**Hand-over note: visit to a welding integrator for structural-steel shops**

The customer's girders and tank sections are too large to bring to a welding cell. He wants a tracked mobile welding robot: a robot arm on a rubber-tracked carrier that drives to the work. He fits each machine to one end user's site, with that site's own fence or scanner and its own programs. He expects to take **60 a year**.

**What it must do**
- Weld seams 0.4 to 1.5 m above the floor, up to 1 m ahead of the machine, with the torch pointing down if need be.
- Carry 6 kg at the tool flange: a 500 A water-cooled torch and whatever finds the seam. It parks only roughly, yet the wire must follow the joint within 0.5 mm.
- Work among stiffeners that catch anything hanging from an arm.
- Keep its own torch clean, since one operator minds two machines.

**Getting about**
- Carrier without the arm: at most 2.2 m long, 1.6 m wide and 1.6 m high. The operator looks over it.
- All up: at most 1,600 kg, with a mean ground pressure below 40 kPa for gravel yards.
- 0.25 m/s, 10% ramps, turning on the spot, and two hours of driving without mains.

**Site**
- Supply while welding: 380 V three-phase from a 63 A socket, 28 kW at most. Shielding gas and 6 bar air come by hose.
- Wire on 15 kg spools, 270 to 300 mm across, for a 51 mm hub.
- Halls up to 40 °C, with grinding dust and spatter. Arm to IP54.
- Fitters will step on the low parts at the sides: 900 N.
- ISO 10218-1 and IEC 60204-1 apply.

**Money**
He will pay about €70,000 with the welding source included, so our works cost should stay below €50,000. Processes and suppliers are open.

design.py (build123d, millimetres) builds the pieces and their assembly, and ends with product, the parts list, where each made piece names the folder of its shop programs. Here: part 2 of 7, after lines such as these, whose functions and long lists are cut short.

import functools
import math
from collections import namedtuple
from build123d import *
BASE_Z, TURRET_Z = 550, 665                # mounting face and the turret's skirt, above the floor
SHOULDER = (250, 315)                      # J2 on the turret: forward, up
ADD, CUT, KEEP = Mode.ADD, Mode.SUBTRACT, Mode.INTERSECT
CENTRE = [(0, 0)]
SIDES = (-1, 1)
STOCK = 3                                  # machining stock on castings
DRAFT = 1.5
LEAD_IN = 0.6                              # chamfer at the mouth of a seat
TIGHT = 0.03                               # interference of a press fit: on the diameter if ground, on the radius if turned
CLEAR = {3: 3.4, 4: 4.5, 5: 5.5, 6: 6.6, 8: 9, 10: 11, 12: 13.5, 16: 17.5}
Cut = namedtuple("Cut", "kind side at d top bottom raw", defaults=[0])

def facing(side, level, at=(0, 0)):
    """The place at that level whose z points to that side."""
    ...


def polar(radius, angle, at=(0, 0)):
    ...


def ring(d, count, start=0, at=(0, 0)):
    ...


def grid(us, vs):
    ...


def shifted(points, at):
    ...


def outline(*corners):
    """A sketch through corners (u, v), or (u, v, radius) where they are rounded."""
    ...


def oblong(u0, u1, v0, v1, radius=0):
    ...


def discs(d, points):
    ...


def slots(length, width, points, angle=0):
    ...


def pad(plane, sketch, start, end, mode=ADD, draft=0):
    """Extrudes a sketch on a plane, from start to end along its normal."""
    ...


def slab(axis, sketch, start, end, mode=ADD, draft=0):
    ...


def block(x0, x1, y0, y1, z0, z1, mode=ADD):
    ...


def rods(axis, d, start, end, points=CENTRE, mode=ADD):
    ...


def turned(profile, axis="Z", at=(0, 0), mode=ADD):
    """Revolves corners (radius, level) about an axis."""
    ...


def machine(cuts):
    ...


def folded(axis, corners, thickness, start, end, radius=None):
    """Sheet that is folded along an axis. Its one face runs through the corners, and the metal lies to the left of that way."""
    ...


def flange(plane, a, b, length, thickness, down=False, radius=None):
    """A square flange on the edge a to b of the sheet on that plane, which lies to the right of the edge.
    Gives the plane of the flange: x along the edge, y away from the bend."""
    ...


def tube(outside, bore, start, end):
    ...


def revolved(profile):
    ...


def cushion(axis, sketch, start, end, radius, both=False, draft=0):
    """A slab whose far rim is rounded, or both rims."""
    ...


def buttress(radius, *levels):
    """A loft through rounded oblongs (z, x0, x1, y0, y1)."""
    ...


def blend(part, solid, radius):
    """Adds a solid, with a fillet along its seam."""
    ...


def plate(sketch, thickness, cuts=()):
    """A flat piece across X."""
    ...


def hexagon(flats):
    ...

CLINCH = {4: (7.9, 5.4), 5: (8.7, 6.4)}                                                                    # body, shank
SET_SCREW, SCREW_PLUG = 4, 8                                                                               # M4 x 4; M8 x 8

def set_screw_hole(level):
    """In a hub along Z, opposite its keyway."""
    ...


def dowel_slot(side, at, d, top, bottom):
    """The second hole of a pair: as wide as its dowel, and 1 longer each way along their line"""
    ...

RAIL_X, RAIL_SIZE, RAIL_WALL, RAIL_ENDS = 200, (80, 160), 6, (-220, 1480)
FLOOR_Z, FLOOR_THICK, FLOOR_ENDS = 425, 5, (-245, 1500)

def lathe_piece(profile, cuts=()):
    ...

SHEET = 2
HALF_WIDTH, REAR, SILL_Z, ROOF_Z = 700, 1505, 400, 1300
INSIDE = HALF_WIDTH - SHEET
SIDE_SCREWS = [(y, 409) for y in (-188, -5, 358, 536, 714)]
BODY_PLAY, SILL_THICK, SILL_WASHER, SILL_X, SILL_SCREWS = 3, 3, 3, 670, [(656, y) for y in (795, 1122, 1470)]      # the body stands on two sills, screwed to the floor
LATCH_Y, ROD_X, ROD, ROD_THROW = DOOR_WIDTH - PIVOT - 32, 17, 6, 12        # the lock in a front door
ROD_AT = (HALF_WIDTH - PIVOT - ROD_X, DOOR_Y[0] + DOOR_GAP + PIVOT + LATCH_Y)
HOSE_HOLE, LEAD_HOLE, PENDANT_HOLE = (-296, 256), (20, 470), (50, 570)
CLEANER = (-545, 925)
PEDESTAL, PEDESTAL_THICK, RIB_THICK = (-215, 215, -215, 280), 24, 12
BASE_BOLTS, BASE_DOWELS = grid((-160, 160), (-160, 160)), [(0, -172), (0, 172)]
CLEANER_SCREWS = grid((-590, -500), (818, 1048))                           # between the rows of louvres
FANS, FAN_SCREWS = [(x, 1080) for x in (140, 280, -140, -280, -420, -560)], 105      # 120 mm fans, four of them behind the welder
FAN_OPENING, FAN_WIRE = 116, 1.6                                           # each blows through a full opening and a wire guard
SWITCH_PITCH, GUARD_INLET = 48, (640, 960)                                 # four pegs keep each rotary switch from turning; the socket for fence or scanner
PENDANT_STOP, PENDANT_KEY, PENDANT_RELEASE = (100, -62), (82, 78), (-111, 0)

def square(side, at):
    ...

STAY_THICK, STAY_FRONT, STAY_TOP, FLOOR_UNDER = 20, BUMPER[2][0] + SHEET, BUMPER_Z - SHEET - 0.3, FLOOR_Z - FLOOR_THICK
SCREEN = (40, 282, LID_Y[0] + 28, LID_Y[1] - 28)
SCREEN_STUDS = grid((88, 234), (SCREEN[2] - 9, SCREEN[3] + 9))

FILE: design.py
def make_lid_hinge_base():
    with BuildPart() as part:
        rods("Y", 11, -42, 42)
        block(0, 28, -42, 42, -6, -3)
        block(-7, 7, -20.1, 20.1, -7, 7, CUT)
        rods("Y", 6, -21, 21)
        rods("Z", CLEAR[4], -6, -3, [(19, -32), (19, 32)], CUT)
    return part.part


def make_lid_hinge_leaf():
    with BuildPart() as part:
        rods("Y", 11, -20, 20)
        block(0, 28, -20, 20, 3, 6)
        rods("Y", 6.05, -20, 20, mode=CUT)
        rods("Z", CLEAR[4], 3, 6, [(19, -12), (19, 12)], CUT)
        rods("Z", 9, 5, 6, [(19, -12), (19, 12)], CUT)
    return part.part


def make_screen():
    x0, x1, y0, y1 = SCREEN
    with BuildPart() as part:
        slab("Z", oblong(*SCREEN, 6), 6, -54)
        slab("Z", oblong(x0 + 12, x1 - 12, y0 + 12, y1 - 12), -54, -52.5, CUT)
        for x, y in SCREEN_STUDS:
            block(x - 10, x + 10, y - 9.5, y + 9.5, 3, 6)
        rods("Z", CLEAR[4], 3, 6, SCREEN_STUDS, CUT)
        rods("Z", 9, 5, 6, SCREEN_STUDS, CUT)
    return part.part


def make_keyboard():
    with BuildPart() as part:
        slab("Z", oblong(-65, 65, -180, 180, 6), 0, 14)
        with Locations((0, 0, 15)), GridLocations(22, 23, 5, 15):
            Box(18, 19, 2)
    return part.part


def make_headlamp():
    """Flush housing; the bezel bears on z = 0."""
    with BuildPart() as part:
        slab("Z", outline((-93, -19, 8), (-55, -27, 120), (55, -27, 120), (93, -19, 8), (93, 19, 8), (55, 27, 120), (-55, 27, 120), (-93, 19, 8)), 0, 8)
        slab("Z", slots(144, 40, CENTRE), 0, -45)
        slab("Z", oblong(-64, 64, -14, 14, 6), 8, 1, CUT)
        rods("Z", CLEAR[4], 0, 8, [(-82, 0), (82, 0)], CUT)
    return part.part


def make_headlamp_reflector():
    with BuildPart() as part:
        slab("Z", oblong(-64, 64, -14, 14, 6), 1, 8)
        with Locations((0, 0, 5)), GridLocations(20.5, 0, 6, 1):
            Cone(3, 9.5, 6, mode=CUT)
    return part.part


def make_bumper_sensor():
    with BuildPart() as part:
        slab("Z", slots(32, 21, CENTRE), 0, 3)
        slab("Z", slots(26, 16, CENTRE), 0, -24)
        for side in SIDES:
            slab("X", outline((side * 7, -SHEET), (side * 8.5, -SHEET), (side * 7, -9)), -4, 4)      # spring tongues
    return part.part


def make_antenna():
    return revolved([(0, -16), (6, -16), (6, 0), (24, 0), (23, 15, 4), (0, 15)])


def make_receiver_aerial():
    with BuildPart() as part:
        slab("Z", oblong(-38, 38, -11, 11, 4), 0, 14)
        rods("Z", 8, 0, -12)
    return part.part


def make_beacon_base():
    with BuildPart() as part:
        turned([(0, 0), (44, 0), (44, 10), (41, 14), (43, 22), (43, 34), (38, 34), (38, 42), (12, 42), (12, 80, 8), (0, 80)])
        rods("Z", 4, 0, -8, ring(66, 3, 90))
    return part.part


def make_beacon_dome():
    with BuildPart() as part:
        turned([(41, 34), (39, 124, 36), (0, 124), (0, 121), (36, 121, 33), (38, 42), (38, 34)])
        with Locations((0, 0, 62)), PolarLocations(40, 16):
            Box(3, 3, 52)
    return part.part


def make_hose_grommet():
    """A bell mouth of acetal, on six spring fingers; the welding pack slides through it."""
    with BuildPart() as part:
        turned([(21, -8), (23, -8), (23, 0), (26.5, 0), (26.5, -12), (27.4, -12), (28.4, -SHEET), (28, -SHEET), (28, 0), (38, 0), (36, 6), (21, 6, 5.5)])
        with Locations((0, 0, -7)), PolarLocations(27.5, 6):
            Box(4, 16, 14, mode=CUT)
    return part.part


# The torch cleaner, about the middle of its back, which stands on four feet between the louvres: x across, y forward (negative), z up.
CLEANER_FEET = [(x - CLEANER[0], z - CLEANER[1]) for x, z in CLEANER_SCREWS]
# Where its parts are screwed to its body: the axis, the place across it, the face and the end of the thread.
CLEANER_STUDS = {"motor": ("Z", (-8, -145), -20, -8), "cylinder": ("Y", (-40, 131), -20, -12), "cutter": ("Z", (10, -140), 95, 83),
                 "guard": ("Y", (30, 60), -175, -163), "valve": ("X", (-15, -114), -58, -46)}


def cleaner_stud(name, mode=ADD):
    axis, at, face, end = CLEANER_STUDS[name]
    rods(axis, 6, face, end, [at], mode)


def make_cleaner_body():
    with BuildPart() as part:
        block(-58, 62, -20, -10, -160, 160)
        rods("Y", 16, -10, 0, CLEANER_FEET)
        block(-40, 60, -175, -20, -20, 95)
        block(-30, 55, -70, -20, -150, -20)
        block(-30, 55, -120, -70, -50, -20)
        block(-48, -40, -160, -90, 0, 80)
        block(-22, 62, -100, -20, 95, 160)
        slab("X", outline((-140, 95), (-200, 95), (-200, 112), (-172, 158), (-140, 158)), -62, -48)
        block(-62, -40, -175, -140, 85, 96)
        block(-45, 55, -170, -20, -160, -150)
        rods("X", 8, -51, -48, grid((-148, -102), (14, 66)))
        rods("Y", 9, -24, -20, grid((-49,), (-140, -85, 90)))
        rods("Y", 8, -178, -175, [(-27, 60)])
        slab("Y", oblong(-56, -42, -66, -16, 1) + oblong(-56, -42, 5, 46, 1), -20.6, -20)
        rods("Y", 8, 0, -16, CLEANER_FEET, CUT)
        for name in CLEANER_STUDS:
            cleaner_stud(name, CUT)
    return part.part


def make_cleaner_motor():
    """Air motor and lift cylinder of the reamer."""
    with BuildPart() as part:
        rods("Z", 44, -150, -20, [CLEANER_STUDS["motor"][1]])
        block(-34, 20, -116, -72, -150, -56)
        block(-20, 4, -145, -110, -150, -135)
        cleaner_stud("motor")
    return part.part


def make_cleaner_cylinder():
    """Works the wire cutter."""
    with BuildPart() as part:
        block(-60, -24, -138, -20, 112, 150)
        with Locations((-60, -80, 131)), Locations((0, 0, -8), (0, 0, 8)):
            Box(4, 100, 4, mode=CUT)
        cleaner_stud("cylinder")
    return part.part


def make_cleaner_cutter():
    with BuildPart() as part:
        block(-22, 56, -190, -101, 95, 160)
        block(10, 22, -190, -150, 105, 160, CUT)
        rods("Y", 22, -194, -190, [(-6, 130), (40, 130)])
        rods("Z", 6, 160, 184, [(12, -140)])
        cleaner_stud("cutter")
    return part.part


def make_cleaner_guard():
    """Front shield and drip tray."""
    with BuildPart() as part:
        slab("Y", outline((-12, 94), (92, 94), (92, -60), (74, -150), (74, -161), (-12, -161)) - slots(90, 40, [(34, -120)], 90), -177, -175)
        block(90, 92, -175, -90, -60, 94)
        slab("Y", outline((-70, -160), (104, -160), (84, -204), (-50, -204)), -190, -20)
        block(58, 84, -172, -24, -196, -160, CUT)
        rods("Y", 11, -181, -177, [CLEANER_STUDS["guard"][1]])
        cleaner_stud("guard")
    return part.part


def make_cleaner_valve():
    with BuildPart() as part:
        block(-110, -58, -34, -9, -128, -100)
        rods("Z", 24, -160, -128, [(-97, -22)])
        rods("Z", 18, -100, -80, [(-92, -22)])
        cleaner_stud("valve")
    return part.part


# ================================================================ inside the cabinet
# Floor units: x0, x1, y0, y1, height. Each has a foot strip at both ends in x, with two M8 screws.
Unit = namedtuple("Unit", "x0 x1 y0 y1 height")
WELDER, COOLER, TRANSFORMER = Unit(-640, 0, 1130, 1440, 560), Unit(-640, -110, 810, 1070, 380), Unit(70, 320, 1090, 1400, 300)
BATTERIES = [Unit(x, x + 220, 380, 720, 215) for x in (-630, -350, 130, 410)]      # the inner ones lift out past the torch cleaner; the outer ones slide to their place and follow
FOOT = 3
PANEL_X, PANEL_Y, PANEL_TOP, PANEL_THICK = 400, (800, 1460), 1200, 3
PANEL_FEET = [(PANEL_X + 28, y) for y in (840, 1030, 1230, 1420)]
# Panel units: y, z of the middle; width, height, depth. Each has a tab above and below, with an M5 screw.
Gear = namedtuple("Gear", "y z width height depth")
BIG_DRIVES = [Gear(870 + 100 * k, 1070, 85, 170, 185) for k in range(3)]
SMALL_DRIVES = [Gear(1160 + 65 * k, 1070, 48, 170, 165) for k in range(3)]
MOTION_CONTROLLER, COMPUTER, TRAVEL_CONTROLLER = Gear(1390, 1070, 80, 170, 150), Gear(1150, 600, 170, 190, 90), Gear(1345, 600, 170, 190, 80)
ENCODER_BATTERY, TRAVEL_CONTACTOR = Gear(822, 620, 34, 70, 36), Gear(1042, 620, 40, 70, 60)
PANEL_GEAR = [*BIG_DRIVES, *SMALL_DRIVES, MOTION_CONTROLLER, COMPUTER, TRAVEL_CONTROLLER, ENCODER_BATTERY, TRAVEL_CONTACTOR]
RAIL_Z, DUCT_Z = 835, (925, 745)                                           # 35 mm top-hat rail, EN 60715
# The units stand side by side on the rail, between two end clamps: width, height, depth.
RAIL_ROW = [(5, 50, 35), (72, 86, 74), (54, 86, 74), (54, 86, 74), (56, 86, 98), (45, 100, 114), (36, 86, 74), (86, 112, 125), (110, 96, 80), (110, 112, 150), (5, 50, 35)]
RAIL_GEAR = [Gear(812 + sum(size[0] for size in RAIL_ROW[:k]) + sizes[0] / 2, RAIL_Z, *sizes) for k, sizes in enumerate(RAIL_ROW)]
BREAKER, DRIVE_BREAKER, CHARGER_BREAKER, CONTACTOR, SAFETY_RELAY, BATTERY_FUSES, SUPPLY, PLC, CHARGER = RAIL_GEAR[1:-1]
END_CLAMPS = [RAIL_GEAR[0], RAIL_GEAR[-1]]
RAIL_SCREWS = [(y, RAIL_Z) for y in (822, 1438)]
DUCT_SCREWS = grid((850, 1410), DUCT_Z)
BOARD, BOARD_SIZE, BOARD_LIFT = (935, 620), (170, 90), 10
BOARD_HOLES = grid((5 - BOARD_SIZE[0] / 2, BOARD_SIZE[0] / 2 - 5), (5 - BOARD_SIZE[1] / 2, BOARD_SIZE[1] / 2 - 5))
BOARD_POSTS = [(BOARD[0] + y, BOARD[1] + z) for y, z in BOARD_HOLES]


def feet(unit):
    return grid((unit.x0 - 14, unit.x1 + 14), (unit.y0 + 30, unit.y1 - 30))


def tabs(gear):
    return [(gear.y, gear.z + side * (gear.height / 2 + 8)) for side in SIDES]


def middle(unit):
    return Pos((unit.x0 + unit.x1) / 2, (unit.y0 + unit.y1) / 2, FLOOR_Z)


def on_panel(gear):
    return Pos(PANEL_X, gear.y, gear.z)


FLOOR_SCREWS = [at for unit in (WELDER, COOLER, TRANSFORMER) for at in feet(unit)] + PANEL_FEET + [at for pack in BATTERIES for at in feet(pack)]
CABLE_HOLE, SERVICE_HOLE = (0, 1000), 156                                  # J1's output screws are reached from below, through the service hole
FLOOR_EDGE, BRACES, BRACE_THICK, BRACE_FOOT, BRACE_TOP = INSIDE - BODY_PLAY, (835, 1430), 5, 140, 1185
BODY_SCREWS, BRACE_SCREWS = [(side * x, y) for side in SIDES for x, y in SILL_SCREWS], [(BRACE_FOOT, y) for y in BRACES]
RETRACTOR, RETRACTOR_D, RETRACTOR_FEET = (-600, -185), 80, [(-55, 0), (55, 0)]
PACK, PACK_BEND, PACK_LIFT, GUIDE_FEET = 34, 110, 40, grid((-38, 38), (-100, 20))      # the welding pack, its radius in the roller guide, and its height there over the floor
FLOOR_CUTS = [Cut("tap", "+X", SIDE_SCREWS, 5, FLOOR_EDGE, FLOOR_EDGE - FLOOR_THICK), Cut("tap", "-X", SIDE_SCREWS, 5, -FLOOR_EDGE, FLOOR_THICK - FLOOR_EDGE),
              Cut("tap", "+Z", BODY_SCREWS + BRACE_SCREWS + shifted(RETRACTOR_FEET, RETRACTOR) + shifted(GUIDE_FEET, HOSE_HOLE), 6, FLOOR_Z, FLOOR_UNDER),
              Cut("drill", "+Z", [(side * ROD_AT[0], ROD_AT[1]) for side in SIDES], 2 * ROD, FLOOR_Z, FLOOR_UNDER)]


def make_floor_nut():
    return revolved([(4, 0), (12, 0), (12, 2), (6, 2), (6, 8), (4, 8)])


def make_floor():
    edge = FLOOR_EDGE
    with BuildPart() as part:
        folded("Y", [(edge, SILL_Z), (edge, FLOOR_Z), (-edge, FLOOR_Z), (-edge, SILL_Z)], FLOOR_THICK, *FLOOR_ENDS)
        slab("Z", discs(50, [CABLE_HOLE]) + discs(SERVICE_HOLE, CENTRE) + discs(RETRACTOR_D + 4, [RETRACTOR]) + discs(CLEAR[8], FLOOR_SCREWS), FLOOR_Z, SILL_Z, CUT)
        machine(FLOOR_CUTS)
    return part.part


PEDESTAL_CLAMPS = grid((-206, 206), (-150, 90)) + grid((-160, 160), (255,))      # hold the plate for milling
PEDESTAL_CUTS = [Cut("drill", "+Z", PEDESTAL_CLAMPS, 8, 1, -PEDESTAL_THICK),
                 Cut("flat", "+Z", (-196, 196, PEDESTAL[2] - 20, 200), 11, 1, 0), Cut("flat", "+Z", (-116, 116, 170, PEDESTAL[3] + 20), 11, 1, 0),
                 Cut("tap", "+Z", BASE_BOLTS, 16, 0, -PEDESTAL_THICK), Cut("ream", "+Z", [(v, u) for u, v in BASE_DOWELS], 10, 0, -PEDESTAL_THICK)]


def pedestal_blank():
    with BuildPart() as part:
        slab("Z", oblong(*PEDESTAL, 20) - discs(SERVICE_HOLE, CENTRE), -PEDESTAL_THICK, 1)
    return part.part


def make_pedestal_top():
    with BuildPart() as part:
        add(pedestal_blank())
        machine(PEDESTAL_CUTS)
    return part.part


def make_pedestal_rib():
    return plate(oblong(PEDESTAL[2] + 15, PEDESTAL[3] - 15, FLOOR_Z, BASE_Z - PEDESTAL_THICK), RIB_THICK)


# The arm has two connectors, one for power and brakes, one for encoders and signals. x: its place on the pedestal's rear web.
Connector = namedtuple("Connector", "x shell screws")
POWER, SIGNAL = Connector(0, 48, 50), Connector(75, 36, 38)
SAFETY_PORT, SOCKET_STUB, PLUG_END = 22, 20, 52                            # the sockets for pendant and guard: thread, and length behind the sheet; the plug's length
PEDESTAL_WEBS, SOCKET_Z = (-130, 200), FLOOR_Z + 48
WEB_CUTS = [Cut("tap", "-X", [at for c in (POWER, SIGNAL) for at in square(c.screws, (-c.x, SOCKET_Z))], 4, 0, RIB_THICK)]


def make_pedestal_web():
    half = RAIL_X - RIB_THICK / 2
    holes = [discs(c.shell + 2, [(-c.x, SOCKET_Z)]) for c in (POWER, SIGNAL)]
    return plate(oblong(-half, half, FLOOR_Z, BASE_Z - PEDESTAL_THICK) - holes, RIB_THICK, WEB_CUTS)


def keyed_insert(shell):
    r = 7 * shell / 16
    return discs(2 * r, CENTRE) - oblong(0.9 * r, r + 1, -0.1 * r, 0.1 * r)


def flange_socket(c):
    """Its flange lies behind the pedestal's rear web; a hand reaches its mouth through the service hole."""
    half = c.screws / 2 + 7
    with BuildPart() as part:
        slab("Z", oblong(-half, half, -half, half, 5) - discs(CLEAR[4], square(c.screws, (0, 0))), -RIB_THICK - 3, -RIB_THICK)
        rods("Z", c.shell, -30, 22)
        slab("Z", keyed_insert(c.shell), 6, 22, CUT)
    return part.part


def loom_plug(c):
    """The near end of a loom, which is threaded from here outward. It passes the bore of the base, so the arm lifts off whole once J1's output screws are out."""
    r = c.shell / 2
    with BuildPart() as part:
        turned([(r, 8), (r + 4, 8), (r + 4, 32), (r - 2, 34), (r - 2, 56), (r - 9, 62), (r - 9, 70), (0, 70), (0, 22), (r, 22)])
        slab("Z", keyed_insert(c.shell), 8, 22)
    return part.part


def make_safety_socket():
    """A threaded barrel whose collar bears on z = 0. Pendant and guard use different pins, so that neither works in the other's place."""
    with BuildPart() as part:
        slab("Z", hexagon(SAFETY_PORT + 5), 0, 4)
        rods("Z", SAFETY_PORT, -SOCKET_STUB, 14)
        slab("Z", keyed_insert(SAFETY_PORT - 2), 6, 14, CUT)
    return part.part


def make_pendant_plug():
    r = SAFETY_PORT / 2
    with BuildPart() as part:
        turned([(r, 6), (r + 2, 6), (r + 2, 20), (r + 1, 21), (r + 1, PLUG_END - 12), (5, PLUG_END), (0, PLUG_END), (0, 14), (r, 14)])
        slab("Z", keyed_insert(SAFETY_PORT - 2), 7, 14)
    return part.part


PANEL_NUTS = [at for gear in PANEL_GEAR for at in tabs(gear)] + RAIL_SCREWS + DUCT_SCREWS
PANEL_SLOTS, PANEL_SLOT = [(950, 490), (1150, 461)], (150, 44)


def make_control_panel():
    face = Plane((PANEL_X - PANEL_THICK, 0, 0), x_dir=(0, 1, 0), z_dir=(1, 0, 0))
    y0, y1, foot = *PANEL_Y, FLOOR_Z + 2 * PANEL_THICK
    with BuildPart() as part:
        pad(face, oblong(y0, y1, foot, PANEL_TOP), 0, PANEL_THICK)
        flange(face, (y1, foot), (y0, foot), 42, PANEL_THICK)
        flange(face, (y0, foot + 12), (y0, PANEL_TOP), 30, PANEL_THICK, down=True)
        flange(face, (y1, PANEL_TOP), (y1, foot + 12), 30, PANEL_THICK, down=True)
        rods("Z", CLEAR[8], FLOOR_Z, foot, PANEL_FEET, CUT)
        pad(face, discs(4.2, BOARD_POSTS) + discs(CLINCH[5][1], PANEL_NUTS) + discs(CLEAR[6], [(y, BRACE_TOP) for y in BRACES]) + slots(*PANEL_SLOT, PANEL_SLOTS), 0, PANEL_THICK, CUT)
    return part.part


BRACE_CUTS = [Cut("tap", "+X", [(0, BRACE_TOP)], 6, PANEL_X - PANEL_THICK, PANEL_X - PANEL_THICK - BRACE_THICK), Cut("drill", "-Z", [(BRACE_FOOT, 0)], CLEAR[6], FLOOR_Z, FLOOR_Z + BRACE_THICK)]


def make_panel_brace():
    """Runs from the top of the control panel down to the floor, over a rail."""
    back = PANEL_X - PANEL_THICK
    with BuildPart() as part:
        folded("Y", [(BRACE_FOOT - 15, FLOOR_Z), (BRACE_FOOT + 25, FLOOR_Z), (back, BRACE_TOP - 25), (back, PANEL_TOP)], BRACE_THICK, -25, 25)
        machine(BRACE_CUTS)
    return part.part


def make_hose_retractor():
    """A spring reel. Its rope draws the loop of the welding pack back as J1 returns. It stands up through the floor, and unscrews from below."""
    with BuildPart() as part:
        slab("Z", slots(130, 30, CENTRE) + discs(RETRACTOR_D + 14, CENTRE) - discs(CLEAR[6], RETRACTOR_FEET), 0, -BRACE_THICK)
        turned([(0, 0), (RETRACTOR_D / 2, 0), (RETRACTOR_D / 2, 50, 8), (0, 50)])
    return part.part

def make_hose_guide():
    """Under the deck's hole, it turns the welding pack upright on ball-bearing rollers. They are drawn as one with its frame"""
    centre, roller, half = (-PACK_BEND, PACK_LIFT + PACK_BEND), 20, PACK / 2 + 4
    reach = PACK / 2 + roller / 2
    rollers = [polar(PACK_BEND - reach, angle, centre) for angle in (-90, -60, -30, 0)] + [polar(PACK_BEND + reach + 1, angle, centre) for angle in (-85, -45, 0)]
    cheek = outline((-PACK_BEND - 14, 0), (42, 0), (42, centre[1] + 14, 10), (-42, centre[1] + 14, 10), (-PACK_BEND - 14, PACK_LIFT + 42, 10))
    with BuildPart() as part:
        slab("Z", oblong(-48, 48, -PACK_BEND - 42, 42, 6) - discs(CLEAR[6], GUIDE_FEET), 0, BRACE_THICK)
        rods("X", roller, -half, half, rollers)
        for side in SIDES:
            slab("X", cheek, side * half, side * (half + 3))
            rods("Z", roller, BRACE_THICK, PACK_LIFT + 25, [(side * (reach + 1), -PACK_BEND - 28)])
    return part.part


def floor_unit(unit, radius=12):
    a, b = (unit.x1 - unit.x0) / 2, (unit.y1 - unit.y0) / 2
    with BuildPart() as part:
        slab("X", outline((-b, 0), (b, 0), (b, unit.height, radius), (-b, unit.height, radius)), -a, a)
        block(-a - 26, a + 26, 12 - b, b - 12, 0, FOOT)
        rods("Z", CLEAR[8], 0, FOOT, grid((-a - 14, a + 14), (30 - b, b - 30)), CUT)
    return part.part, a, b


def make_welder():
    case, a, b = floor_unit(WELDER, 20)
    with BuildPart() as part:
        add(case)
        slab("X", oblong(-120, 120, 380, 520, 8), -a, 4 - a, CUT)
        rods("X", 34, -a - 14, 4 - a, [(-60, 425), (60, 425)])
        slab("X", slots(240, 10, [(0, z) for z in range(150, 340, 24)]), -a, 6 - a, CUT)
        slab("X", slots(240, 10, [(0, z) for z in range(310, 450, 24)]), a, a - 6, CUT)
        rods("Y", 40, -b, -b - 14, [(a - 40, 90), (a - 40, 190)])
    return part.part


def make_cooler():
    case, a, b = floor_unit(COOLER)
    with BuildPart() as part:
        add(case)
        rods("Z", 60, COOLER.height, COOLER.height + 24, [(70 - a, 0)])
        slab("X", slots(190, 10, [(0, z) for z in range(60, 320, 24)]), -a, 6 - a, CUT)
        slab("X", slots(190, 10, [(0, z) for z in range(160, 290, 24)]), a, a - 6, CUT)
        rods("X", 18, a, a + 16, [(-40, 120), (40, 120)])
    return part.part


def make_transformer():
    case, a, b = floor_unit(TRANSFORMER._replace(height=40), 4)
    with BuildPart() as part:
        add(case)
        slab("Z", slots(190, 92, [(0, -100), (0, 0), (0, 100)]), 40, 240)
        block(-55, 55, -b, b, 240, TRANSFORMER.height)
        block(55, 100, -27, 27, 245, TRANSFORMER.height)      # the secondary's fuses
    return part.part


def make_battery():
    case, a, b = floor_unit(BATTERIES[0], 6)
    with BuildPart() as part:
        add(case)
        slab("Y", oblong(-40, 40, 120, 160, 5), b, b + 20)
    return part.part


def panel_gear(gear):
    """A unit with cooling ribs at its side and a row of sockets in front."""
    a, b = gear.width / 2, gear.height / 2
    with BuildPart() as part:
        slab("X", oblong(-a, a, -b, b, 3), 0, gear.depth)
        block(0, 3, -12, 12, -b - 16, b + 16)
        rods("X", CLEAR[5], 0, 3, [(0, -b - 8), (0, b + 8)], CUT)
        for k in range(1, 6):
            block(10 * k, 10 * k + 5, a - 12, a, -b, b, CUT)
        for z in (-60, -20, 20):
            block(gear.depth, gear.depth + 10, -a + 6, -a + 22, z - 14, z + 14)
        block(gear.depth - 2, gear.depth, -a + 6, a - 6, b - 30, b - 10, CUT)
    return part.part


def plain_gear(gear):
    a, b = gear.width / 2, gear.height / 2
    with BuildPart() as part:
        slab("X", oblong(-a, a, -b, b, 4), 0, gear.depth)
        block(0, 3, -12, 12, -b - 16, b + 16)
        rods("X", CLEAR[5], 0, 3, [(0, -b - 8), (0, b + 8)], CUT)
    return part.part


def make_encoder_battery():
    return plain_gear(ENCODER_BATTERY)


def make_travel_contactor():
    with BuildPart() as part:
        add(plain_gear(TRAVEL_CONTACTOR))
        rods("X", 18, TRAVEL_CONTACTOR.depth, TRAVEL_CONTACTOR.depth + 12, [(0, -20), (0, 20)])
    return part.part


def rail_gear(gear):
    """A unit that clips behind the rims of the top-hat rail."""
    a, b = gear.width / 2, gear.height / 2
    with BuildPart() as part:
        slab("Y", outline((2, -b), (0.7 * gear.depth, -b), (0.7 * gear.depth, -23), (gear.depth, -23), (gear.depth, 23), (0.7 * gear.depth, 23), (0.7 * gear.depth, b), (2, b)), -a, a)
        block(0, 6.5, -a, a, -16.9, 16.9, CUT)
        block(6.5, 7.5, -a, a, -17.5, 17.5, CUT)
        if count := int(gear.width // 17):
            rods("X", 7, 0.7 * gear.depth - 6, 0.7 * gear.depth, grid([17 * (k - (count - 1) / 2) for k in range(count)], (10 - b, b - 10)), CUT)
    return part.part


def make_top_hat_rail():
    with BuildPart() as part:
        slab("Y", outline((0, -13.5), (6.5, -13.5), (6.5, -17.5), (7.5, -17.5), (7.5, -12.5), (1, -12.5), (1, 12.5), (7.5, 12.5), (7.5, 17.5), (6.5, 17.5), (6.5, 13.5), (0, 13.5)), PANEL_Y[0] + 10, PANEL_Y[1] - 10)
        rods("X", CLEAR[5], 0, 1, [(y, 0) for y, _ in RAIL_SCREWS], CUT)
    return part.part


def make_cable_duct():
    y0, y1 = PANEL_Y[0] + 20, PANEL_Y[1] - 20
    with BuildPart() as part:
        block(0, 60, y0, y1, -20, 20)
        block(2, 60, y0, y1, -18, 18, CUT)
        with Locations((36, (y0 + y1) / 2, 0)), GridLocations(0, 25, 1, 24):
            Box(48, 13, 40, mode=CUT)
        rods("X", CLEAR[5], 0, 2, [(y, 0) for y, _ in DUCT_SCREWS[::2]], CUT)
    return part.part


def make_brake_board():
    """Six relays, each with a lamp, release the motors' brakes."""
    with BuildPart() as part:
        with BuildSketch():
            Rectangle(*BOARD_SIZE)
            add(discs(3.2, BOARD_HOLES), mode=CUT)
        extrude(amount=1.6)
    return part.part


def make_fan():
    with BuildPart() as part:
        slab("Z", oblong(-60, 60, -60, 60, 6) - discs(114, CENTRE), 0, 38)
        rods("Z", 44, 4, 36)
        with Locations((0, 0, 20)), PolarLocations(39, 7), Locations(Rot(35, 0, 0)):
            Box(39, 28, 2)
        rods("Z", 4, 0, 12, square(FAN_SCREWS, (0, 0)), CUT)
    return part.part


def make_fan_guard():
    """Its wires are drawn square"""
    eyes = square(FAN_SCREWS, (0, 0))
    with BuildPart() as part:
        with BuildSketch():
            for d in range(22, FAN_OPENING + 3, 19):
                add(discs(d, CENTRE) - discs(d - 2 * FAN_WIRE, CENTRE))
            for turn in (45, -45):
                Rectangle(FAN_SCREWS * math.sqrt(2), FAN_WIRE, rotation=turn)
            add(discs(9, eyes))
            add(discs(CLEAR[4], eyes), mode=CUT)
        extrude(amount=FAN_WIRE)
    return part.part


def make_stop_button():
    return revolved([(0, -48), (11, -48), (11, 0), (15, 0), (15, 10), (10, 10), (10, 18), (20, 18), (20, 30, 8), (0, 30)])


def make_pendant():
    """Teach pendant. It lies in the tray on its two grips; the enabling switch is on one of them. A key selects teach or automatic, and a button overrides the shock sensor."""
    with BuildPart() as part:
        add(cushion("Z", oblong(-130, 130, -95, 95, 24), 50, 88, 8, both=True))
        slab("Z", slots(150, 44, [(-95, 0), (95, 0)], 90), 0, 52)
        block(-75, -68, -30, 30, 15, 40)
        slab("Z", oblong(-100, 64, -62, 62, 3), 86, 88, CUT)
        with Locations((88, 20, 88)), GridLocations(18, 16, 2, 6):
            Box(13, 11, 3)
        rods("X", 22, -175, -125, [(0, 69)])
        rods("Z", 14, 88, 92, [PENDANT_KEY, PENDANT_RELEASE])
        slab("Z", slots(16, 3, [PENDANT_KEY]), 92, 104)
        rods("Z", 16, 76, 88, [PENDANT_STOP], CUT)
    return part.part


def make_pendant_stop():
    return revolved([(0, 76), (8, 76), (8, 96), (15, 96), (15, 106, 6), (0, 106)])


def make_isolator():
    with BuildPart() as part:
        slab("Z", oblong(-33, 33, -33, 33, 5), 0, 8)
        rods("Z", 5, 0, -4, square(SWITCH_PITCH, (0, 0)))
        slab("Z", slots(56, 14, CENTRE), 8, 30)
        rods("Z", 22, 0, -70)
    return part.part


def make_regulator():
    """The knob stands outside the wall, the body and its gauge inside."""
    with BuildPart() as part:
        turned([(0, -56), (24, -56), (24, 0), (11, 0), (11, 14), (9.5, 14), (9.5, 42, 3), (0, 42)])
        rods("Y", 40, 28, 50, [(0, -30)])
        rods("Y", 12, 0, 28, [(0, -30)])
    return part.part


def gland(thread, bore, length=14):
    """A cable gland that bears on z = 0."""
    with BuildPart() as part:
        slab("Z", hexagon(thread + 8), 0, 7)
        turned([(0, -length), (thread / 2, -length), (thread / 2, 7), (thread / 2 + 2, 7), (thread / 2 + 2, 22, 4), (0, 22)])
        rods("Z", bore, -length, 22, mode=CUT)
    return part.part


def make_angle_gland():
    """Turns the conduit toward +x."""
    with BuildPart() as part:
        slab("Z", hexagon(33), 0, 7)
        rods("Z", 25, -14, 22)
        with Locations((0, 0, 22)):
            Sphere(14)
        rods("X", 26, 0, 34, [(0, 22)])
        rods("Z", 16, -14, 22, mode=CUT)
        rods("X", 19, 0, 34, [(0, 22)], CUT)
    return part.part


def make_work_clamp():
    with BuildPart() as part:
        for side in SIDES:
            slab("Z", outline((-90, 4 * side), (-60, 16 * side), (0, 9 * side), (90, 36 * side), (90, 26 * side), (0, -3 * side), (-60, 6 * side), (-90, 0)), 0, 24)
        rods("X", 20, 0, 60, [(0, 12)])
    return part.part


def lock_nut(thread):
    with BuildPart() as part:
        slab("Z", hexagon(thread + 8) - discs(thread, CENTRE), 0, 5)
    return part.part


# ================================================================ servo motors
Servo = namedtuple("Servo", "frame pilot circle screw flange body length cap cap_length shaft reach")
J1_MOTOR = Servo(130, 110, 145, 8, 12, 124, 178, 84, 42, 22, 32)
J2_MOTOR = Servo(150, 130, 175, 8, 14, 150, 150, 96, 42, 24, 40)
J3_MOTOR = Servo(130, 110, 145, 8, 12, 124, 145, 84, 42, 19, 36)
J4_MOTOR = Servo(60, 50, 70, 5, 8, 60, 118, 58, 28, 14, 34)
WRIST_MOTOR = Servo(60, 50, 70, 5, 8, 60, 112, 58, 28, 11, 22)
PLUG, SMALL_PLUG = 24, (20, 11)                                            # length of a large motor's plug; diameter and height of a small one's


def motor_bolts(m, at=(0, 0)):
    return ring(m.circle, 4, 45, at)


def motor_room(m):
    """Diameter of the room in the housing, its two ends, and where the brake begins."""
    back = m.length - m.cap_length - 9
    return m.body - 16 if m.frame > 100 else m.body - 8, m.flange, back, back - 18


def motor_key(m, extra=0):
    return oblong(0, m.shaft / 2 + 0.1 * m.shaft + extra, -0.15 * m.shaft, 0.15 * m.shaft)


def motor_housing(m):
    room, front, back, _ = motor_room(m)
    end, half = m.length - m.cap_length, m.frame / 2
    with BuildPart() as part:
        if m.frame > 100:
            slab("Z", oblong(-half, half, -half, half) & discs(m.circle + 20, CENTRE), 0, m.flange)
            turned([(0, m.flange), (m.body / 2, m.flange), (m.body / 2, end, 4), (0, end)])
            with Locations((0, 0, end - 36)), PolarLocations(m.body / 2, 44):
                Box(8, 4, 48, mode=CUT)
            rods("Z", 9, end, end + 4, ring(m.body - 16, 4, 45))
        else:
            slab("Z", oblong(-half, half, -half, half, 3), 0, end)
            rods("Z", 12, m.flange, end, motor_bolts(m), CUT)
        rods("Z", m.pilot - 0.02, -3, 0)
        rods("Z", CLEAR[m.screw], 0, m.flange, motor_bolts(m), CUT)
        rods("Z", room, front, back, mode=CUT)
        rods("Z", 2 * m.shaft, front - 7, back + 7, mode=CUT)
        rods("Z", m.shaft + 1, -3, end, mode=CUT)
    return part.part


def motor_winding(m):
    room, front, _, brake = motor_room(m)
    with BuildPart() as part:
        rods("Z", room, front + 3, brake - 3)
        rods("Z", 0.6 * room + 1, front, brake, mode=CUT)
        with Locations((0, 0, (front + brake) / 2)), PolarLocations(0.36 * room, 12):
            Box(0.16 * room, 0.03 * room, brake, mode=CUT)
    return part.part


def motor_rotor(m):
    room, front, _, brake = motor_room(m)
    with BuildPart() as part:
        rods("Z", m.shaft, -m.reach, m.length - m.cap_length + 14)
        rods("Z", 0.6 * room, front + 6, brake - 6)
        slab("Z", motor_key(m), 1 - m.reach, -8)
    return part.part


def motor_bearing(m):
    return tube(2 * m.shaft, m.shaft + 0.05, 0, 7)


def motor_brake(m):
    room, _, back, brake = motor_room(m)
    return revolved([(m.shaft / 2 + 0.5, brake), (room / 2 - 3, brake), (room / 2 - 3, brake + 5), (room / 2, brake + 5), (room / 2, back), (m.shaft / 2 + 0.5, back)])


def motor_encoder(m):
    end = m.length - m.cap_length
    return revolved([(m.shaft / 2 + 0.5, end), (23, end), (23, end + 18), (0, end + 18), (0, end + 15), (m.shaft / 2 + 0.5, end + 15)])


def motor_cap(m):
    end = m.length - m.cap_length
    with BuildPart() as part:
        if m.frame > 100:
            turned([(0, end), (m.cap / 2, end), (m.cap / 2 - 1, m.length, 5), (0, m.length)])
            rods("X", 26, -m.cap / 2 - 18, -m.cap / 2 + 6, [(0, end + 20)])
            rods("Z", 11, end, end + 4, ring(m.cap + 6, 4, 22.5))                                     # its feet, and their screws
            rods("Z", 5.5, end + 4, end + 7, ring(m.cap + 7, 4, 22.5))
        else:
            slab("Z", oblong(-m.cap / 2, m.cap / 2, -m.cap / 2, m.cap / 2, 3) - discs(12, motor_bolts(m)), end, m.length)
        rods("Z", m.cap - 8, end, m.length - 3, mode=CUT)
        if m.frame > 100:
            slab("X", Pos(0, end + 20) * plug_key(), -m.cap / 2 - 18, -m.cap / 2 - 10, CUT)
        else:
            rods("Z", 22, m.length - 9, m.length - 3)
            slab("Z", plug_key(), m.length - 8, m.length, CUT)
    return part.part


def plug_key():
    return discs(18, CENTRE) - oblong(7, 10, -9, 9)


def motor_plug(m):
    """Keyed, for power, brake and the screened encoder pairs: straight on the large motors, angled on the small ones. Each passes every opening on its loom's way."""
    level, mouth = m.length - m.cap_length + 20, -m.cap / 2 - 18
    with BuildPart() as part:
        if m.frame > 100:
            turned([(0, mouth), (13, mouth), (13, mouth - 10), (11, mouth - 11), (11, mouth - 18), (8, mouth - PLUG), (0, mouth - PLUG)], "X", (0, level))
            slab("X", Pos(0, level) * plug_key(), mouth, mouth + 8)
        else:
            turned([(0, m.length), (SMALL_PLUG[0] / 2, m.length), (SMALL_PLUG[0] / 2, m.length + SMALL_PLUG[1], 3), (0, m.length + SMALL_PLUG[1])])
            slab("Z", plug_key(), m.length - 8, m.length)
    return part.part


def motor_bearings(m):
    return [Pos(0, 0, motor_room(m)[1] - 7), Pos(0, 0, motor_room(m)[2])]


# ================================================================ cycloidal reducers
# The case's flange bears on z = 0, the output face lies at -reach. crank: radius of the three cranks; port: the angle of the grease outlet.
Cycloid = namedtuple("Cycloid", "flange_d case_d flange reach output crank bolts screw output_bolts output_screw port")
SPIGOT = 8
SLIP, GEAR_SCREW_Z = 0.02, -13                                             # gears and pulleys slip onto their shafts, and a set screw holds each


def clusters(outer, inner, spread):
    return [polar(r, 60 + 120 * k + a) for k in range(3) for r, a in (*[(outer, step * spread) for step in (-3, -1, 1, 3)], (inner, 0))]


J1_GEAR = Cycloid(250, 210, 20, 60, 160, 54, [polar(116, a) for a in (42, 66, 90, 114, 138, 180, 275, 298, 320)], 10, clusters(66, 46, 10), 10, 0)
# Class 12.9 screws. At the preload that the cast arm bears, J2's 21 hold 6,100 N m by friction, and J3's 18 hold 2,700.
J2_GEAR = Cycloid(221, 186, 20, 62, 140, 38, ring(204, 16, 11.25), 8, ring(116, 18, 10) + ring(80, 3, 60), 10, 0)
J3_GEAR = Cycloid(159, 133, 16, 54, 100, 27, ring(147, 12), 6, ring(84, 15) + ring(54, 3, 60), 8, 15)
CENTRE_GEAR, CENTRE_RACE, GUIDE_TUBE = (180, 62), 72, (50, 44)             # J1: wheel and hub; their bearing; outside and bore
J1_DRAIN, J1_NIPPLE = polar(44, 25), (30, 72)                              # grease goes in on the turret, and out under the base, over the service hole


def cycloid_core(g):
    """The diameter of the gear in the middle, and of the room for its shaft."""
    return (CENTRE_GEAR[1], CENTRE_GEAR[1] + 2) if g is J1_GEAR else (0.28 * g.output / 2, 0.34 * g.output / 2 + 15)


def grease_port(g):
    """Grease is pumped in at the motor's side, and air and old grease leave here, at the pin ring, with the plug out."""
    return Rot(0, 0, g.port) * facing("+X", g.case_d / 2, (0, 25 - g.reach))


def cycloid_case(g):
    with BuildPart() as part:
        r, inside = g.case_d / 2, g.output / 2 + 11
        turned([(inside, 6 - g.reach), (r, 6 - g.reach), (r, -g.flange), (g.flange_d / 2, -g.flange), (g.flange_d / 2, 0), (r - 0.02, 0), (r - 0.02, 2), (r - 1.6, 2), (r - 1.6, 5),
                (r - 0.02, 5), (r - 0.02, SPIGOT - 1), (r - 1, SPIGOT), (inside, SPIGOT)])
        rods("Z", g.screw if g is J1_GEAR else CLEAR[g.screw], 0, -g.flange, g.bolts, CUT)
        pad(Plane(grease_port(g)), discs(SCREW_PLUG, CENTRE), 1, inside - r - 1, CUT)
    return part.part


def cycloid_carrier(g):
    with BuildPart() as part:
        rods("Z", g.output - 0.04, -g.reach, 16 - g.reach)
        rods("Z", g.output - 0.04, 48 - g.reach, SPIGOT - 1)
        rods("Z", 0.2 * g.output, -g.reach, 0, ring(0.72 * g.output, 3, 60))
        rods("Z", 0.13 * g.output, 8 - g.reach, SPIGOT - 4, ring(2 * g.crank, 3), CUT)
        rods("Z", cycloid_core(g)[1], 16 - g.reach, SPIGOT, mode=CUT)
        rods("Z", g.output_screw, -g.reach, 16 - g.reach, g.output_bolts, CUT)
        if g is J1_GEAR:
            rods("Z", GUIDE_TUBE[0], -g.reach, 0, mode=CUT)
            rods("Z", 6, -g.reach, 16 - g.reach, [J1_DRAIN], CUT)
            rods("Z", CENTRE_RACE + 0.1, -8.1, 0.1, mode=CUT)
    return part.part


def cycloid_disc(g):
    with BuildPart() as part:
        with BuildSketch():
            Circle(g.output / 2 + 10.5)
            add(discs(0.05 * g.output, ring(g.output + 22, 39)), mode=CUT)
            add(discs(0.2 * g.output + 4, ring(0.72 * g.output, 3, 60)) + discs(0.13 * g.output, ring(2 * g.crank, 3)) + discs(cycloid_core(g)[1], CENTRE), mode=CUT)
        extrude(amount=11)
    return part.part


def cycloid_crank(g):
    """A crank shaft with its planet wheel."""
    with BuildPart() as part:
        rods("Z", 0.13 * g.output, 8 - g.reach, SPIGOT - 4)
        rods("Z", 2 * g.crank - cycloid_core(g)[0] - 1, 17 - g.reach, 23 - g.reach)
    return part.part


def cycloid_bearing(g):
    return tube(g.output + 22, g.output + 0.05, 0, 10)


LIP_GRIP = 0.2          # a seal's lip is this much smaller in radius than its shaft


def lip_seal(shaft, outside, width, dust_lip=False):
    """Its back is on z = 0, and its lip points along +z to the grease."""
    r, rim = shaft / 2, outside / 2
    heel = [(r + 0.5, 1), (r - LIP_GRIP / 2, 0)] if dust_lip else [(r + 0.5, 0)]
    return revolved([*heel, (rim, 0), (rim, width), (rim - 1, width), (rim - 1, 1.2), (r + 1.2, 1.2), (r + 1.2, 3.4), (r + 0.4, 3.4), (r - LIP_GRIP, 2.6)])


def cycloid_seal(g):
    r = g.output / 2
    return revolved([(r + 0.5, 0), (r + 11, 0), (r + 11, 5), (r + 9, 5), (r + 9, 2), (r + 2, 2), (r + 2, 4), (r + 0.5, 4), (r - LIP_GRIP, 3)])


def o_ring(g):
    with BuildPart() as part:
        Torus(g.case_d / 2 - 0.6, 1)
    return part.part


def input_gear(g, m, motor_z):
    """Sits on the motor's shaft, in the motor's coordinates."""
    end = 17 - g.reach - motor_z
    with BuildPart() as part:
        turned([(0, end), (cycloid_core(g)[0] / 2, end), (cycloid_core(g)[0] / 2, -m.reach - 4), (m.shaft / 2 + 5, -m.reach - 4), (m.shaft / 2 + 5, -8), (0, -8)])
        slab("Z", discs(m.shaft + SLIP, CENTRE) + motor_key(m, 0.2), -m.reach, 0, CUT)
        set_screw_hole(GEAR_SCREW_Z)
    return part.part


def make_centre_gear():
    with BuildPart() as part:
        rods("Z", CENTRE_GEAR[1], 17 - J1_GEAR.reach, 11)
        rods("Z", CENTRE_GEAR[0], 11, 23)
        rods("Z", CENTRE_RACE, -8, 0)
        rods("Z", GUIDE_TUBE[0] + 4, -J1_GEAR.reach, 23, mode=CUT)
    return part.part


def make_j1_pinion():
    radius = math.hypot(*J1_MOTOR_AT) - CENTRE_GEAR[0] / 2 - 0.5
    with BuildPart() as part:
        turned([(0, -30), (radius, -30), (radius, -18), (17, -18), (17, -8), (0, -8)])
        slab("Z", discs(J1_MOTOR.shaft + SLIP, CENTRE) + motor_key(J1_MOTOR, 0.2), -30, 0, CUT)
        set_screw_hole(GEAR_SCREW_Z)
    return part.part


def make_tube_seal():
    """Its back lies on the shoulder of its seat, and its lip points down to J1's grease."""
    return revolved([(25.5, 0), (32.5, 0), (32.5, 8), (30.5, 8), (30.5, 3), (27, 3), (27, 6), (25.5, 6), (24.7, 4.5)])


# ================================================================ base and turret
BASE_RING, BASE_WALL, BASE_FLANGE, BASE_SEAT, BASE_TOP = 366, 12, 380, 22, 113
BASE_BOX = (-275, -150, -105, 105)
# The boss round the J1 pinion, under the turret, meets a buffer inside the base 1.5 degrees past each end of J1's range
J1_MOTOR_AT, STOP_RADIUS, BUFFER, BUFFER_Z = (-80, -83), 153, (30, 18), 94
BUFFER_ANGLE = math.degrees(math.atan2(-J1_MOTOR_AT[1], -J1_MOTOR_AT[0]))
BUFFER_AT = polar(STOP_RADIUS, BUFFER_ANGLE)
BASE_DRAINS = Cut("drill", "+Z", ring(260, 4, 45), 8, 18, 6)
BASE_CUTS = [
    BASE_DRAINS, Cut("flat", "-Z", (BASE_BOX[0] - 20, 210, -210, 210), 10, -STOCK, 0),
    Cut("sink", "-Z", J1_GEAR.output_bolts, 18, 0, 11), Cut("drill", "-Z", J1_GEAR.output_bolts, CLEAR[10], 11, BASE_SEAT + 7),
    Cut("drill", "-Z", BASE_BOLTS, CLEAR[16], 0, 24), Cut("ream", "-Z", BASE_DOWELS[:1], 10, 0, 12), dowel_slot("-Z", BASE_DOWELS[1], 10, 0, 12),
    Cut("flat", "+Z", (BASE_BOX[0] - 20, 205, -205, 205), 10, BASE_TOP + STOCK, BASE_TOP),
    Cut("face", "+Z", CENTRE, 200, BASE_SEAT + 7, BASE_SEAT + 4, 60), Cut("seat", "+Z", CENTRE, J1_GEAR.output, BASE_SEAT + 4, BASE_SEAT, 60),
    Cut("sink", "+Z", BASE_BOLTS, 36, 24, 20), Cut("tap", "-Z", [J1_DRAIN], SCREW_PLUG, 0, BASE_SEAT + 7),
    Cut("sink", "+Z", [BUFFER_AT], BUFFER[0] + 2, BUFFER_Z + STOCK, BUFFER_Z), Cut("tap", "+Z", [BUFFER_AT], 12, BUFFER_Z, BUFFER_Z - 24)]


def base_pocket():
    with BuildPart() as part:
        slab("Z", oblong(BASE_BOX[0] + 12, BASE_BOX[1] - 14, BASE_BOX[2] + 12, BASE_BOX[3] - 12) - discs(BASE_RING + 2, CENTRE), -STOCK, BASE_TOP - 10, draft=DRAFT)
        fillet(part.edges() - part.edges().group_by(Axis.Z)[0], 4)
    return part.part


def base_casting():
    r = BASE_RING / 2
    with BuildPart() as part:
        slab("Z", oblong(-BASE_FLANGE / 2, BASE_FLANGE / 2, -BASE_FLANGE / 2, BASE_FLANGE / 2, 28), -STOCK, 22, draft=DRAFT)
        turned([(0, 0), (r + 5, 0), (r + 5, 22), (r + 1.5, 22, 3), (r - 0.5, BASE_TOP + STOCK), (0, BASE_TOP + STOCK)])
        slab("Z", oblong(*BASE_BOX, 16), -STOCK, BASE_TOP + STOCK, draft=DRAFT)
        turned([(0, BASE_SEAT + 7), (92, BASE_SEAT + 7), (98, BASE_DRAINS.top, 4), (r - BASE_WALL - 2, BASE_DRAINS.top, 8), (r - BASE_WALL + 1, BASE_TOP + STOCK), (0, BASE_TOP + STOCK)], mode=CUT)
        slab("Z", Rot(0, 0, BUFFER_ANGLE) * outline((STOP_RADIUS - 12, -12, 10), (r - 6, -12), (r - 6, 12), (STOP_RADIUS - 12, 12, 10)), BUFFER_Z + STOCK, BASE_DRAINS.top - 2, draft=-DRAFT)
        fillet(part.edges(Select.NEW), 3)
        turned([(88, -STOCK), (91, BASE_DRAINS.bottom, 4), (152, BASE_DRAINS.bottom, 4), (155, -STOCK)], mode=CUT)
        add(base_pocket(), mode=CUT)
        turned([(0, -STOCK), (30, -STOCK), (31, BASE_SEAT + 7), (0, BASE_SEAT + 7)], mode=CUT)
    return part.part


def make_base():
    with BuildPart() as part:
        add(base_casting())
        machine(BASE_CUTS)
    return part.part


def make_j1_buffer():
    r, height = BUFFER[0] / 2, BUFFER[1]
    return revolved([(6.25, 0), (r, 0), (r, height, 2), (9.5, height), (9.5, height - 12), (6.25, height - 12)])


def make_grease_nipple():
    with BuildPart() as part:
        slab("Z", hexagon(9), 0, 4)
        turned([(0, -6), (4, -6), (4, 4), (2.3, 6), (2.3, 8), (3.3, 9.5), (2, 12), (0, 12)])
    return part.part


def sleeve_profile(outside, bore, length, seat):
    """A thin tube whose lower end is pressed in."""
    r = outside / 2
    return [(r - LEAD_IN, 0), (r + TIGHT, LEAD_IN), (r + TIGHT, seat), (r - 0.02, seat + 1), (r - 0.02, length - LEAD_IN), (r - LEAD_IN, length), (bore / 2, length), (bore / 2, 0)]


J1_TUBE_PROFILE = sleeve_profile(*GUIDE_TUBE, 112, 16)


def make_j1_guide_tube():
    return lathe_piece(J1_TUBE_PROFILE)


TURRET_SEAT = BASE_Z + BASE_SEAT + J1_GEAR.reach - TURRET_Z
SKIRT, DOME, DOME_Z, BOX_Z, TUB_Z = 192, 178, 80, 92, 8
TUB, TURRET_BOX = (-210, 34, -150, 30), (-224, -162, 105)
LUG, LUG_Y, J2_MOTOR_Y = 130, (-27, 46), 0
PINION_ROOM, PINION_FLOOR = 56, TURRET_SEAT + 7                            # cored in the boss under the J1 motor, and then milled
CREASE = (336, 212)
COVER_Y, COVER_SCREWS = (-158, 25), [(x, 103) for x in (-170, -90, -10)]
SPOOL_FEET, SPOOL_PAD = [(-62, 72), (-26, 72)], 82
TURRET_GLAND, TURRET_CLIP, CLIP_PAD, HOSE_INLET = (-172, 52), (-76, 66), -182, (-100, 55)
J2_CASE_BOLTS = [(SHOULDER[0] + u, SHOULDER[1] + v) for u, v in J2_GEAR.bolts]
J2_NIPPLE, J2_NIPPLE_X = (-12, SHOULDER[1]), SHOULDER[0] - LUG             # at the back of the lug, with a way to the room between motor and reducer
# Drains of the motor's room, the lifting eye, the holes for cable ties in the rib, and the grease nipples'
TURRET_HOLES = [Cut("drill", "+Z", [(-190, -130), (-190, -20), (-160, 12), (16, -136)], 8, TUB_Z + STOCK, 0),
                Cut("drill", "+Y", [(SHOULDER[0], 462)], 9, 14, -14), Cut("drill", "+Y", [(-10, 135), (-45, 135), (25, 135), (-30, 108), (10, 108)], 7, 44, TUB[3]),
                Cut("tap", "+Z", [J1_NIPPLE], 8, DOME_Z, DOME_Z - 12),
                Cut("tap", "-X", [J2_NIPPLE], 8, J2_NIPPLE_X, J2_NIPPLE_X + 12), Cut("drill", "-X", [J2_NIPPLE], 6.8, J2_NIPPLE_X, SHOULDER[0] - 48)]
TURRET_CUTS = [
    *TURRET_HOLES,
    Cut("face", "-Z", CENTRE, 262, TURRET_SEAT - STOCK, TURRET_SEAT, 200), Cut("seat", "-Z", CENTRE, J1_GEAR.case_d, TURRET_SEAT, TURRET_SEAT + SPIGOT + 1, 200),
    Cut("face", "-Z", CENTRE, 80, -9, -6, 46), Cut("seat", "-Z", CENTRE, 65, -6, 2, 46), Cut("face", "-Z", CENTRE, 56, 2, TUB_Z + STOCK, 46),
    Cut("drill", "-Z", J1_GEAR.bolts, CLEAR[10], TURRET_SEAT, TUB_Z + STOCK),
    Cut("flat", "+Z", (J1_MOTOR_AT[0] - 68, J1_MOTOR_AT[0] + 68, J1_MOTOR_AT[1] - 66, J1_MOTOR_AT[1] + 66), 11, TUB_Z + 2 * STOCK, TUB_Z),
    Cut("seat", "+Z", [J1_MOTOR_AT], J1_MOTOR.pilot, TUB_Z, TUB_Z - 4), Cut("face", "+Z", [J1_MOTOR_AT], PINION_ROOM, TUB_Z - 4, PINION_FLOOR),
    Cut("tap", "+Z", motor_bolts(J1_MOTOR, J1_MOTOR_AT), 8, TUB_Z, TUB_Z - 14), Cut("sink", "+Z", J1_GEAR.bolts, 18, DOME_Z + 4, TUB_Z),
    Cut("sink", "+Z", SPOOL_FEET, 24, SPOOL_PAD + STOCK, SPOOL_PAD), Cut("tap", "+Z", SPOOL_FEET, 8, SPOOL_PAD, DOME_Z - 12),
    Cut("face", "-Y", [SHOULDER], 232, LUG_Y[0] - STOCK - 1, LUG_Y[0] - 1, 100), Cut("seat", "-Y", [SHOULDER], J2_GEAR.case_d, LUG_Y[0] - 1, LUG_Y[0] + SPIGOT, 100),
    Cut("tap", "-Y", J2_CASE_BOLTS, 8, LUG_Y[0] - 1, LUG_Y[0] + 17),
    Cut("flat", "-Y", (-215, 25, BOX_Z, 130), 9, COVER_Y[0] - 4, COVER_Y[0]), Cut("tap", "-Y", COVER_SCREWS, 5, COVER_Y[0], TUB[2]),
    Cut("sink", "-Y", [TURRET_GLAND], 44, TURRET_BOX[1] - 2, COVER_Y[0] - 1), Cut("tap", "-Y", [TURRET_GLAND], 25, COVER_Y[0] - 1, TUB[2]),
    Cut("sink", "-Y", [TURRET_CLIP], 22, CLIP_PAD - STOCK, CLIP_PAD), Cut("tap", "-Y", [TURRET_CLIP], 5, CLIP_PAD, TUB[2]),
    Cut("face", "+Y", [SHOULDER], 198, J2_MOTOR_Y + STOCK, J2_MOTOR_Y, 100), Cut("seat", "+Y", [SHOULDER], J2_MOTOR.pilot, J2_MOTOR_Y, J2_MOTOR_Y - 5, 100),
    Cut("tap", "+Y", motor_bolts(J2_MOTOR, SHOULDER), 8, J2_MOTOR_Y, LUG_Y[0] + SPIGOT)]
J2_FACE = LUG_Y[0] - 1


@functools.cache
def turret_casting():
    x, z = SHOULDER
    rear, right, left = TURRET_BOX
    with BuildPart() as room:
        turned([(134, -1), (166, -1), (165, DOME_Z - 12, 8), (134, DOME_Z - 12, 6)])
        turned([(0, -7), (100, -7), (100, DOME_Z - 12, 6), (0, DOME_Z - 12)])
        slab("Z", oblong(rear + 13, -140, 46, left - 13, 6), -1, BOX_Z - 12)
        slab("Y", outline((140, 40), (134, 186, 8), (292, 186, 8), (158, 40)), -14, 15)
        slab("Z", oblong(rear - 30, TUB[1] + 11, -220, TUB[3] + 14, 20), -8, 300, CUT)
    dome = revolved([(0, 0), (SKIRT, 0), (SKIRT - 1, 33, 3), (DOME + 1, 36, 4), (DOME - 0.5, DOME_Z, 18), (0, DOME_Z)])
    box = cushion("Z", outline((rear, right, 10), (20, right, 10), (20, 44, 3), (-130, 44, 3), (-130, left, 10), (rear, left, 10)), 0, BOX_Z, 2, draft=DRAFT)
    # the shoulder lug with its motor shroud, its front wall, the right-hand buttress and the rib that runs back from it
    with BuildPart() as lug:
        add(cushion("Y", discs(2 * LUG, [SHOULDER]) + outline((x - LUG, 40), (x - LUG, z), polar(LUG, -40, SHOULDER), CREASE, (160, 15), (140, 15)), *LUG_Y, 3, both=True))
        slab("Y", outline((x - LUG - 1, 10), (x - LUG - 1, CREASE[1] + 1), (CREASE[0] - 13, CREASE[1] + 1), (145, 10)), 28, LUG_Y[1], CUT)
        slab("Y", discs(2 * LUG - 24, [SHOULDER]) & oblong(0, 400, CREASE[1], 500), J2_MOTOR_Y + STOCK, LUG_Y[1], CUT)
        slab("Y", outline((x - LUG - 1, CREASE[1]), (CREASE[0] - 16, CREASE[1]), polar(LUG - 12, -38, SHOULDER), (x - LUG - 1, z + 50)), J2_MOTOR_Y + STOCK, LUG_Y[1], CUT)
    front = buttress(4, (CREASE[1], CREASE[0] - 18, CREASE[0], *LUG_Y), (15, 140, 160, -58, 104))
    brace = buttress(10, (190, x - LUG + 4, 200, LUG_Y[0] - 1, 0), (50, x - LUG + 4, 150, -84, 0))
    rib = cushion("Y", outline((-125, DOME_Z - 25), (-125, 125, 6), (85, 258, 6), (x - LUG + 12, CREASE[1] - 2, 6), (x - LUG + 12, DOME_Z - 25)), TUB[3] - 4, 44, 3)
    with BuildPart() as part:
        add(dome)
        for solid, radius in ((brace, 8), (rib, 8), (box, 4), (front, 3)):
            blend(part, solid, radius)
        add(lug.part)
        turned([(100, TURRET_SEAT - STOCK), (128, TURRET_SEAT - STOCK), (129, 0), (0, 0), (0, -6), (100, -6)])
        add(cushion("Z", oblong(180, 214, -26, 26, 4), 0, 38, 2, draft=2 * DRAFT))                    # lug at J1's zero
        slab("Z", discs(84, [J1_MOTOR_AT]) - discs(200, CENTRE), TURRET_SEAT, 0)
        rods("Z", 74, -9, 0)
        rods("Z", 22, DOME_Z, SPOOL_PAD + STOCK, SPOOL_FEET)
        rods("Y", 20, CLIP_PAD - STOCK, TUB[2], [TURRET_CLIP])
        block(-195, 5, COVER_Y[0] - 2, TUB[2], BOX_Z - 3, 114)
        add(cushion("Y", oblong(x - 24, x + 24, z + LUG - 6, z + LUG + 30, 4), -14, 14, 2, both=True))      # lifting lug
        rods("Y", 228, J2_FACE - STOCK, LUG_Y[0], [SHOULDER])
        rods("Y", 100, J2_FACE - STOCK, J2_MOTOR_Y + STOCK, [SHOULDER], CUT)
        add(cushion("Z", oblong(*TUB, 10), 270, TUB_Z + STOCK, 3), mode=CUT)
        rods("Z", 46, -9, TUB_Z + STOCK, mode=CUT)
        add(cushion("Z", discs(PINION_ROOM - 2 * STOCK, [J1_MOTOR_AT]), TUB_Z + STOCK, PINION_FLOOR + STOCK, 3), mode=CUT)
        rods("X", 48, rear - 1, TUB[0], [HOSE_INLET], CUT)
        add(room.part, mode=CUT)
    return part.part


def make_turret():
    with BuildPart() as part:
        add(turret_casting())
        machine(TURRET_CUTS)
    return part.part


COVER_EDGE = [(-220, BOX_Z + 2), (-122, 203), (27, 203), (116, 160), (116, BOX_Z + 1)]

TIE_MOUNTS = [(-112, 190), (24, 186)]                                      # screwed inside the cover, they hold the looms off its edges
COVER_HOLE, COVER_SLOT, SLOPE_HOLE, SLOPE_SLOT = (-74, -3), (80, 42), (50, -122), (66, 46)
COVER_SLOPE = Plane((COVER_EDGE[2][0], 0, COVER_EDGE[2][1]), x_dir=(COVER_EDGE[3][0] - COVER_EDGE[2][0], 0, COVER_EDGE[3][1] - COVER_EDGE[2][1]),
                    z_dir=(COVER_EDGE[2][1] - COVER_EDGE[3][1], 0, COVER_EDGE[3][0] - COVER_EDGE[2][0]))


def make_turret_cover():
    with BuildPart() as part:
        folded("Y", COVER_EDGE[::-1], SHEET, *COVER_Y)
        slab("Z", slots(*COVER_SLOT, [COVER_HOLE]), 190, 210, CUT)
        pad(COVER_SLOPE, slots(*SLOPE_SLOT, [SLOPE_HOLE]), -SHEET, 0, CUT)
    return part.part
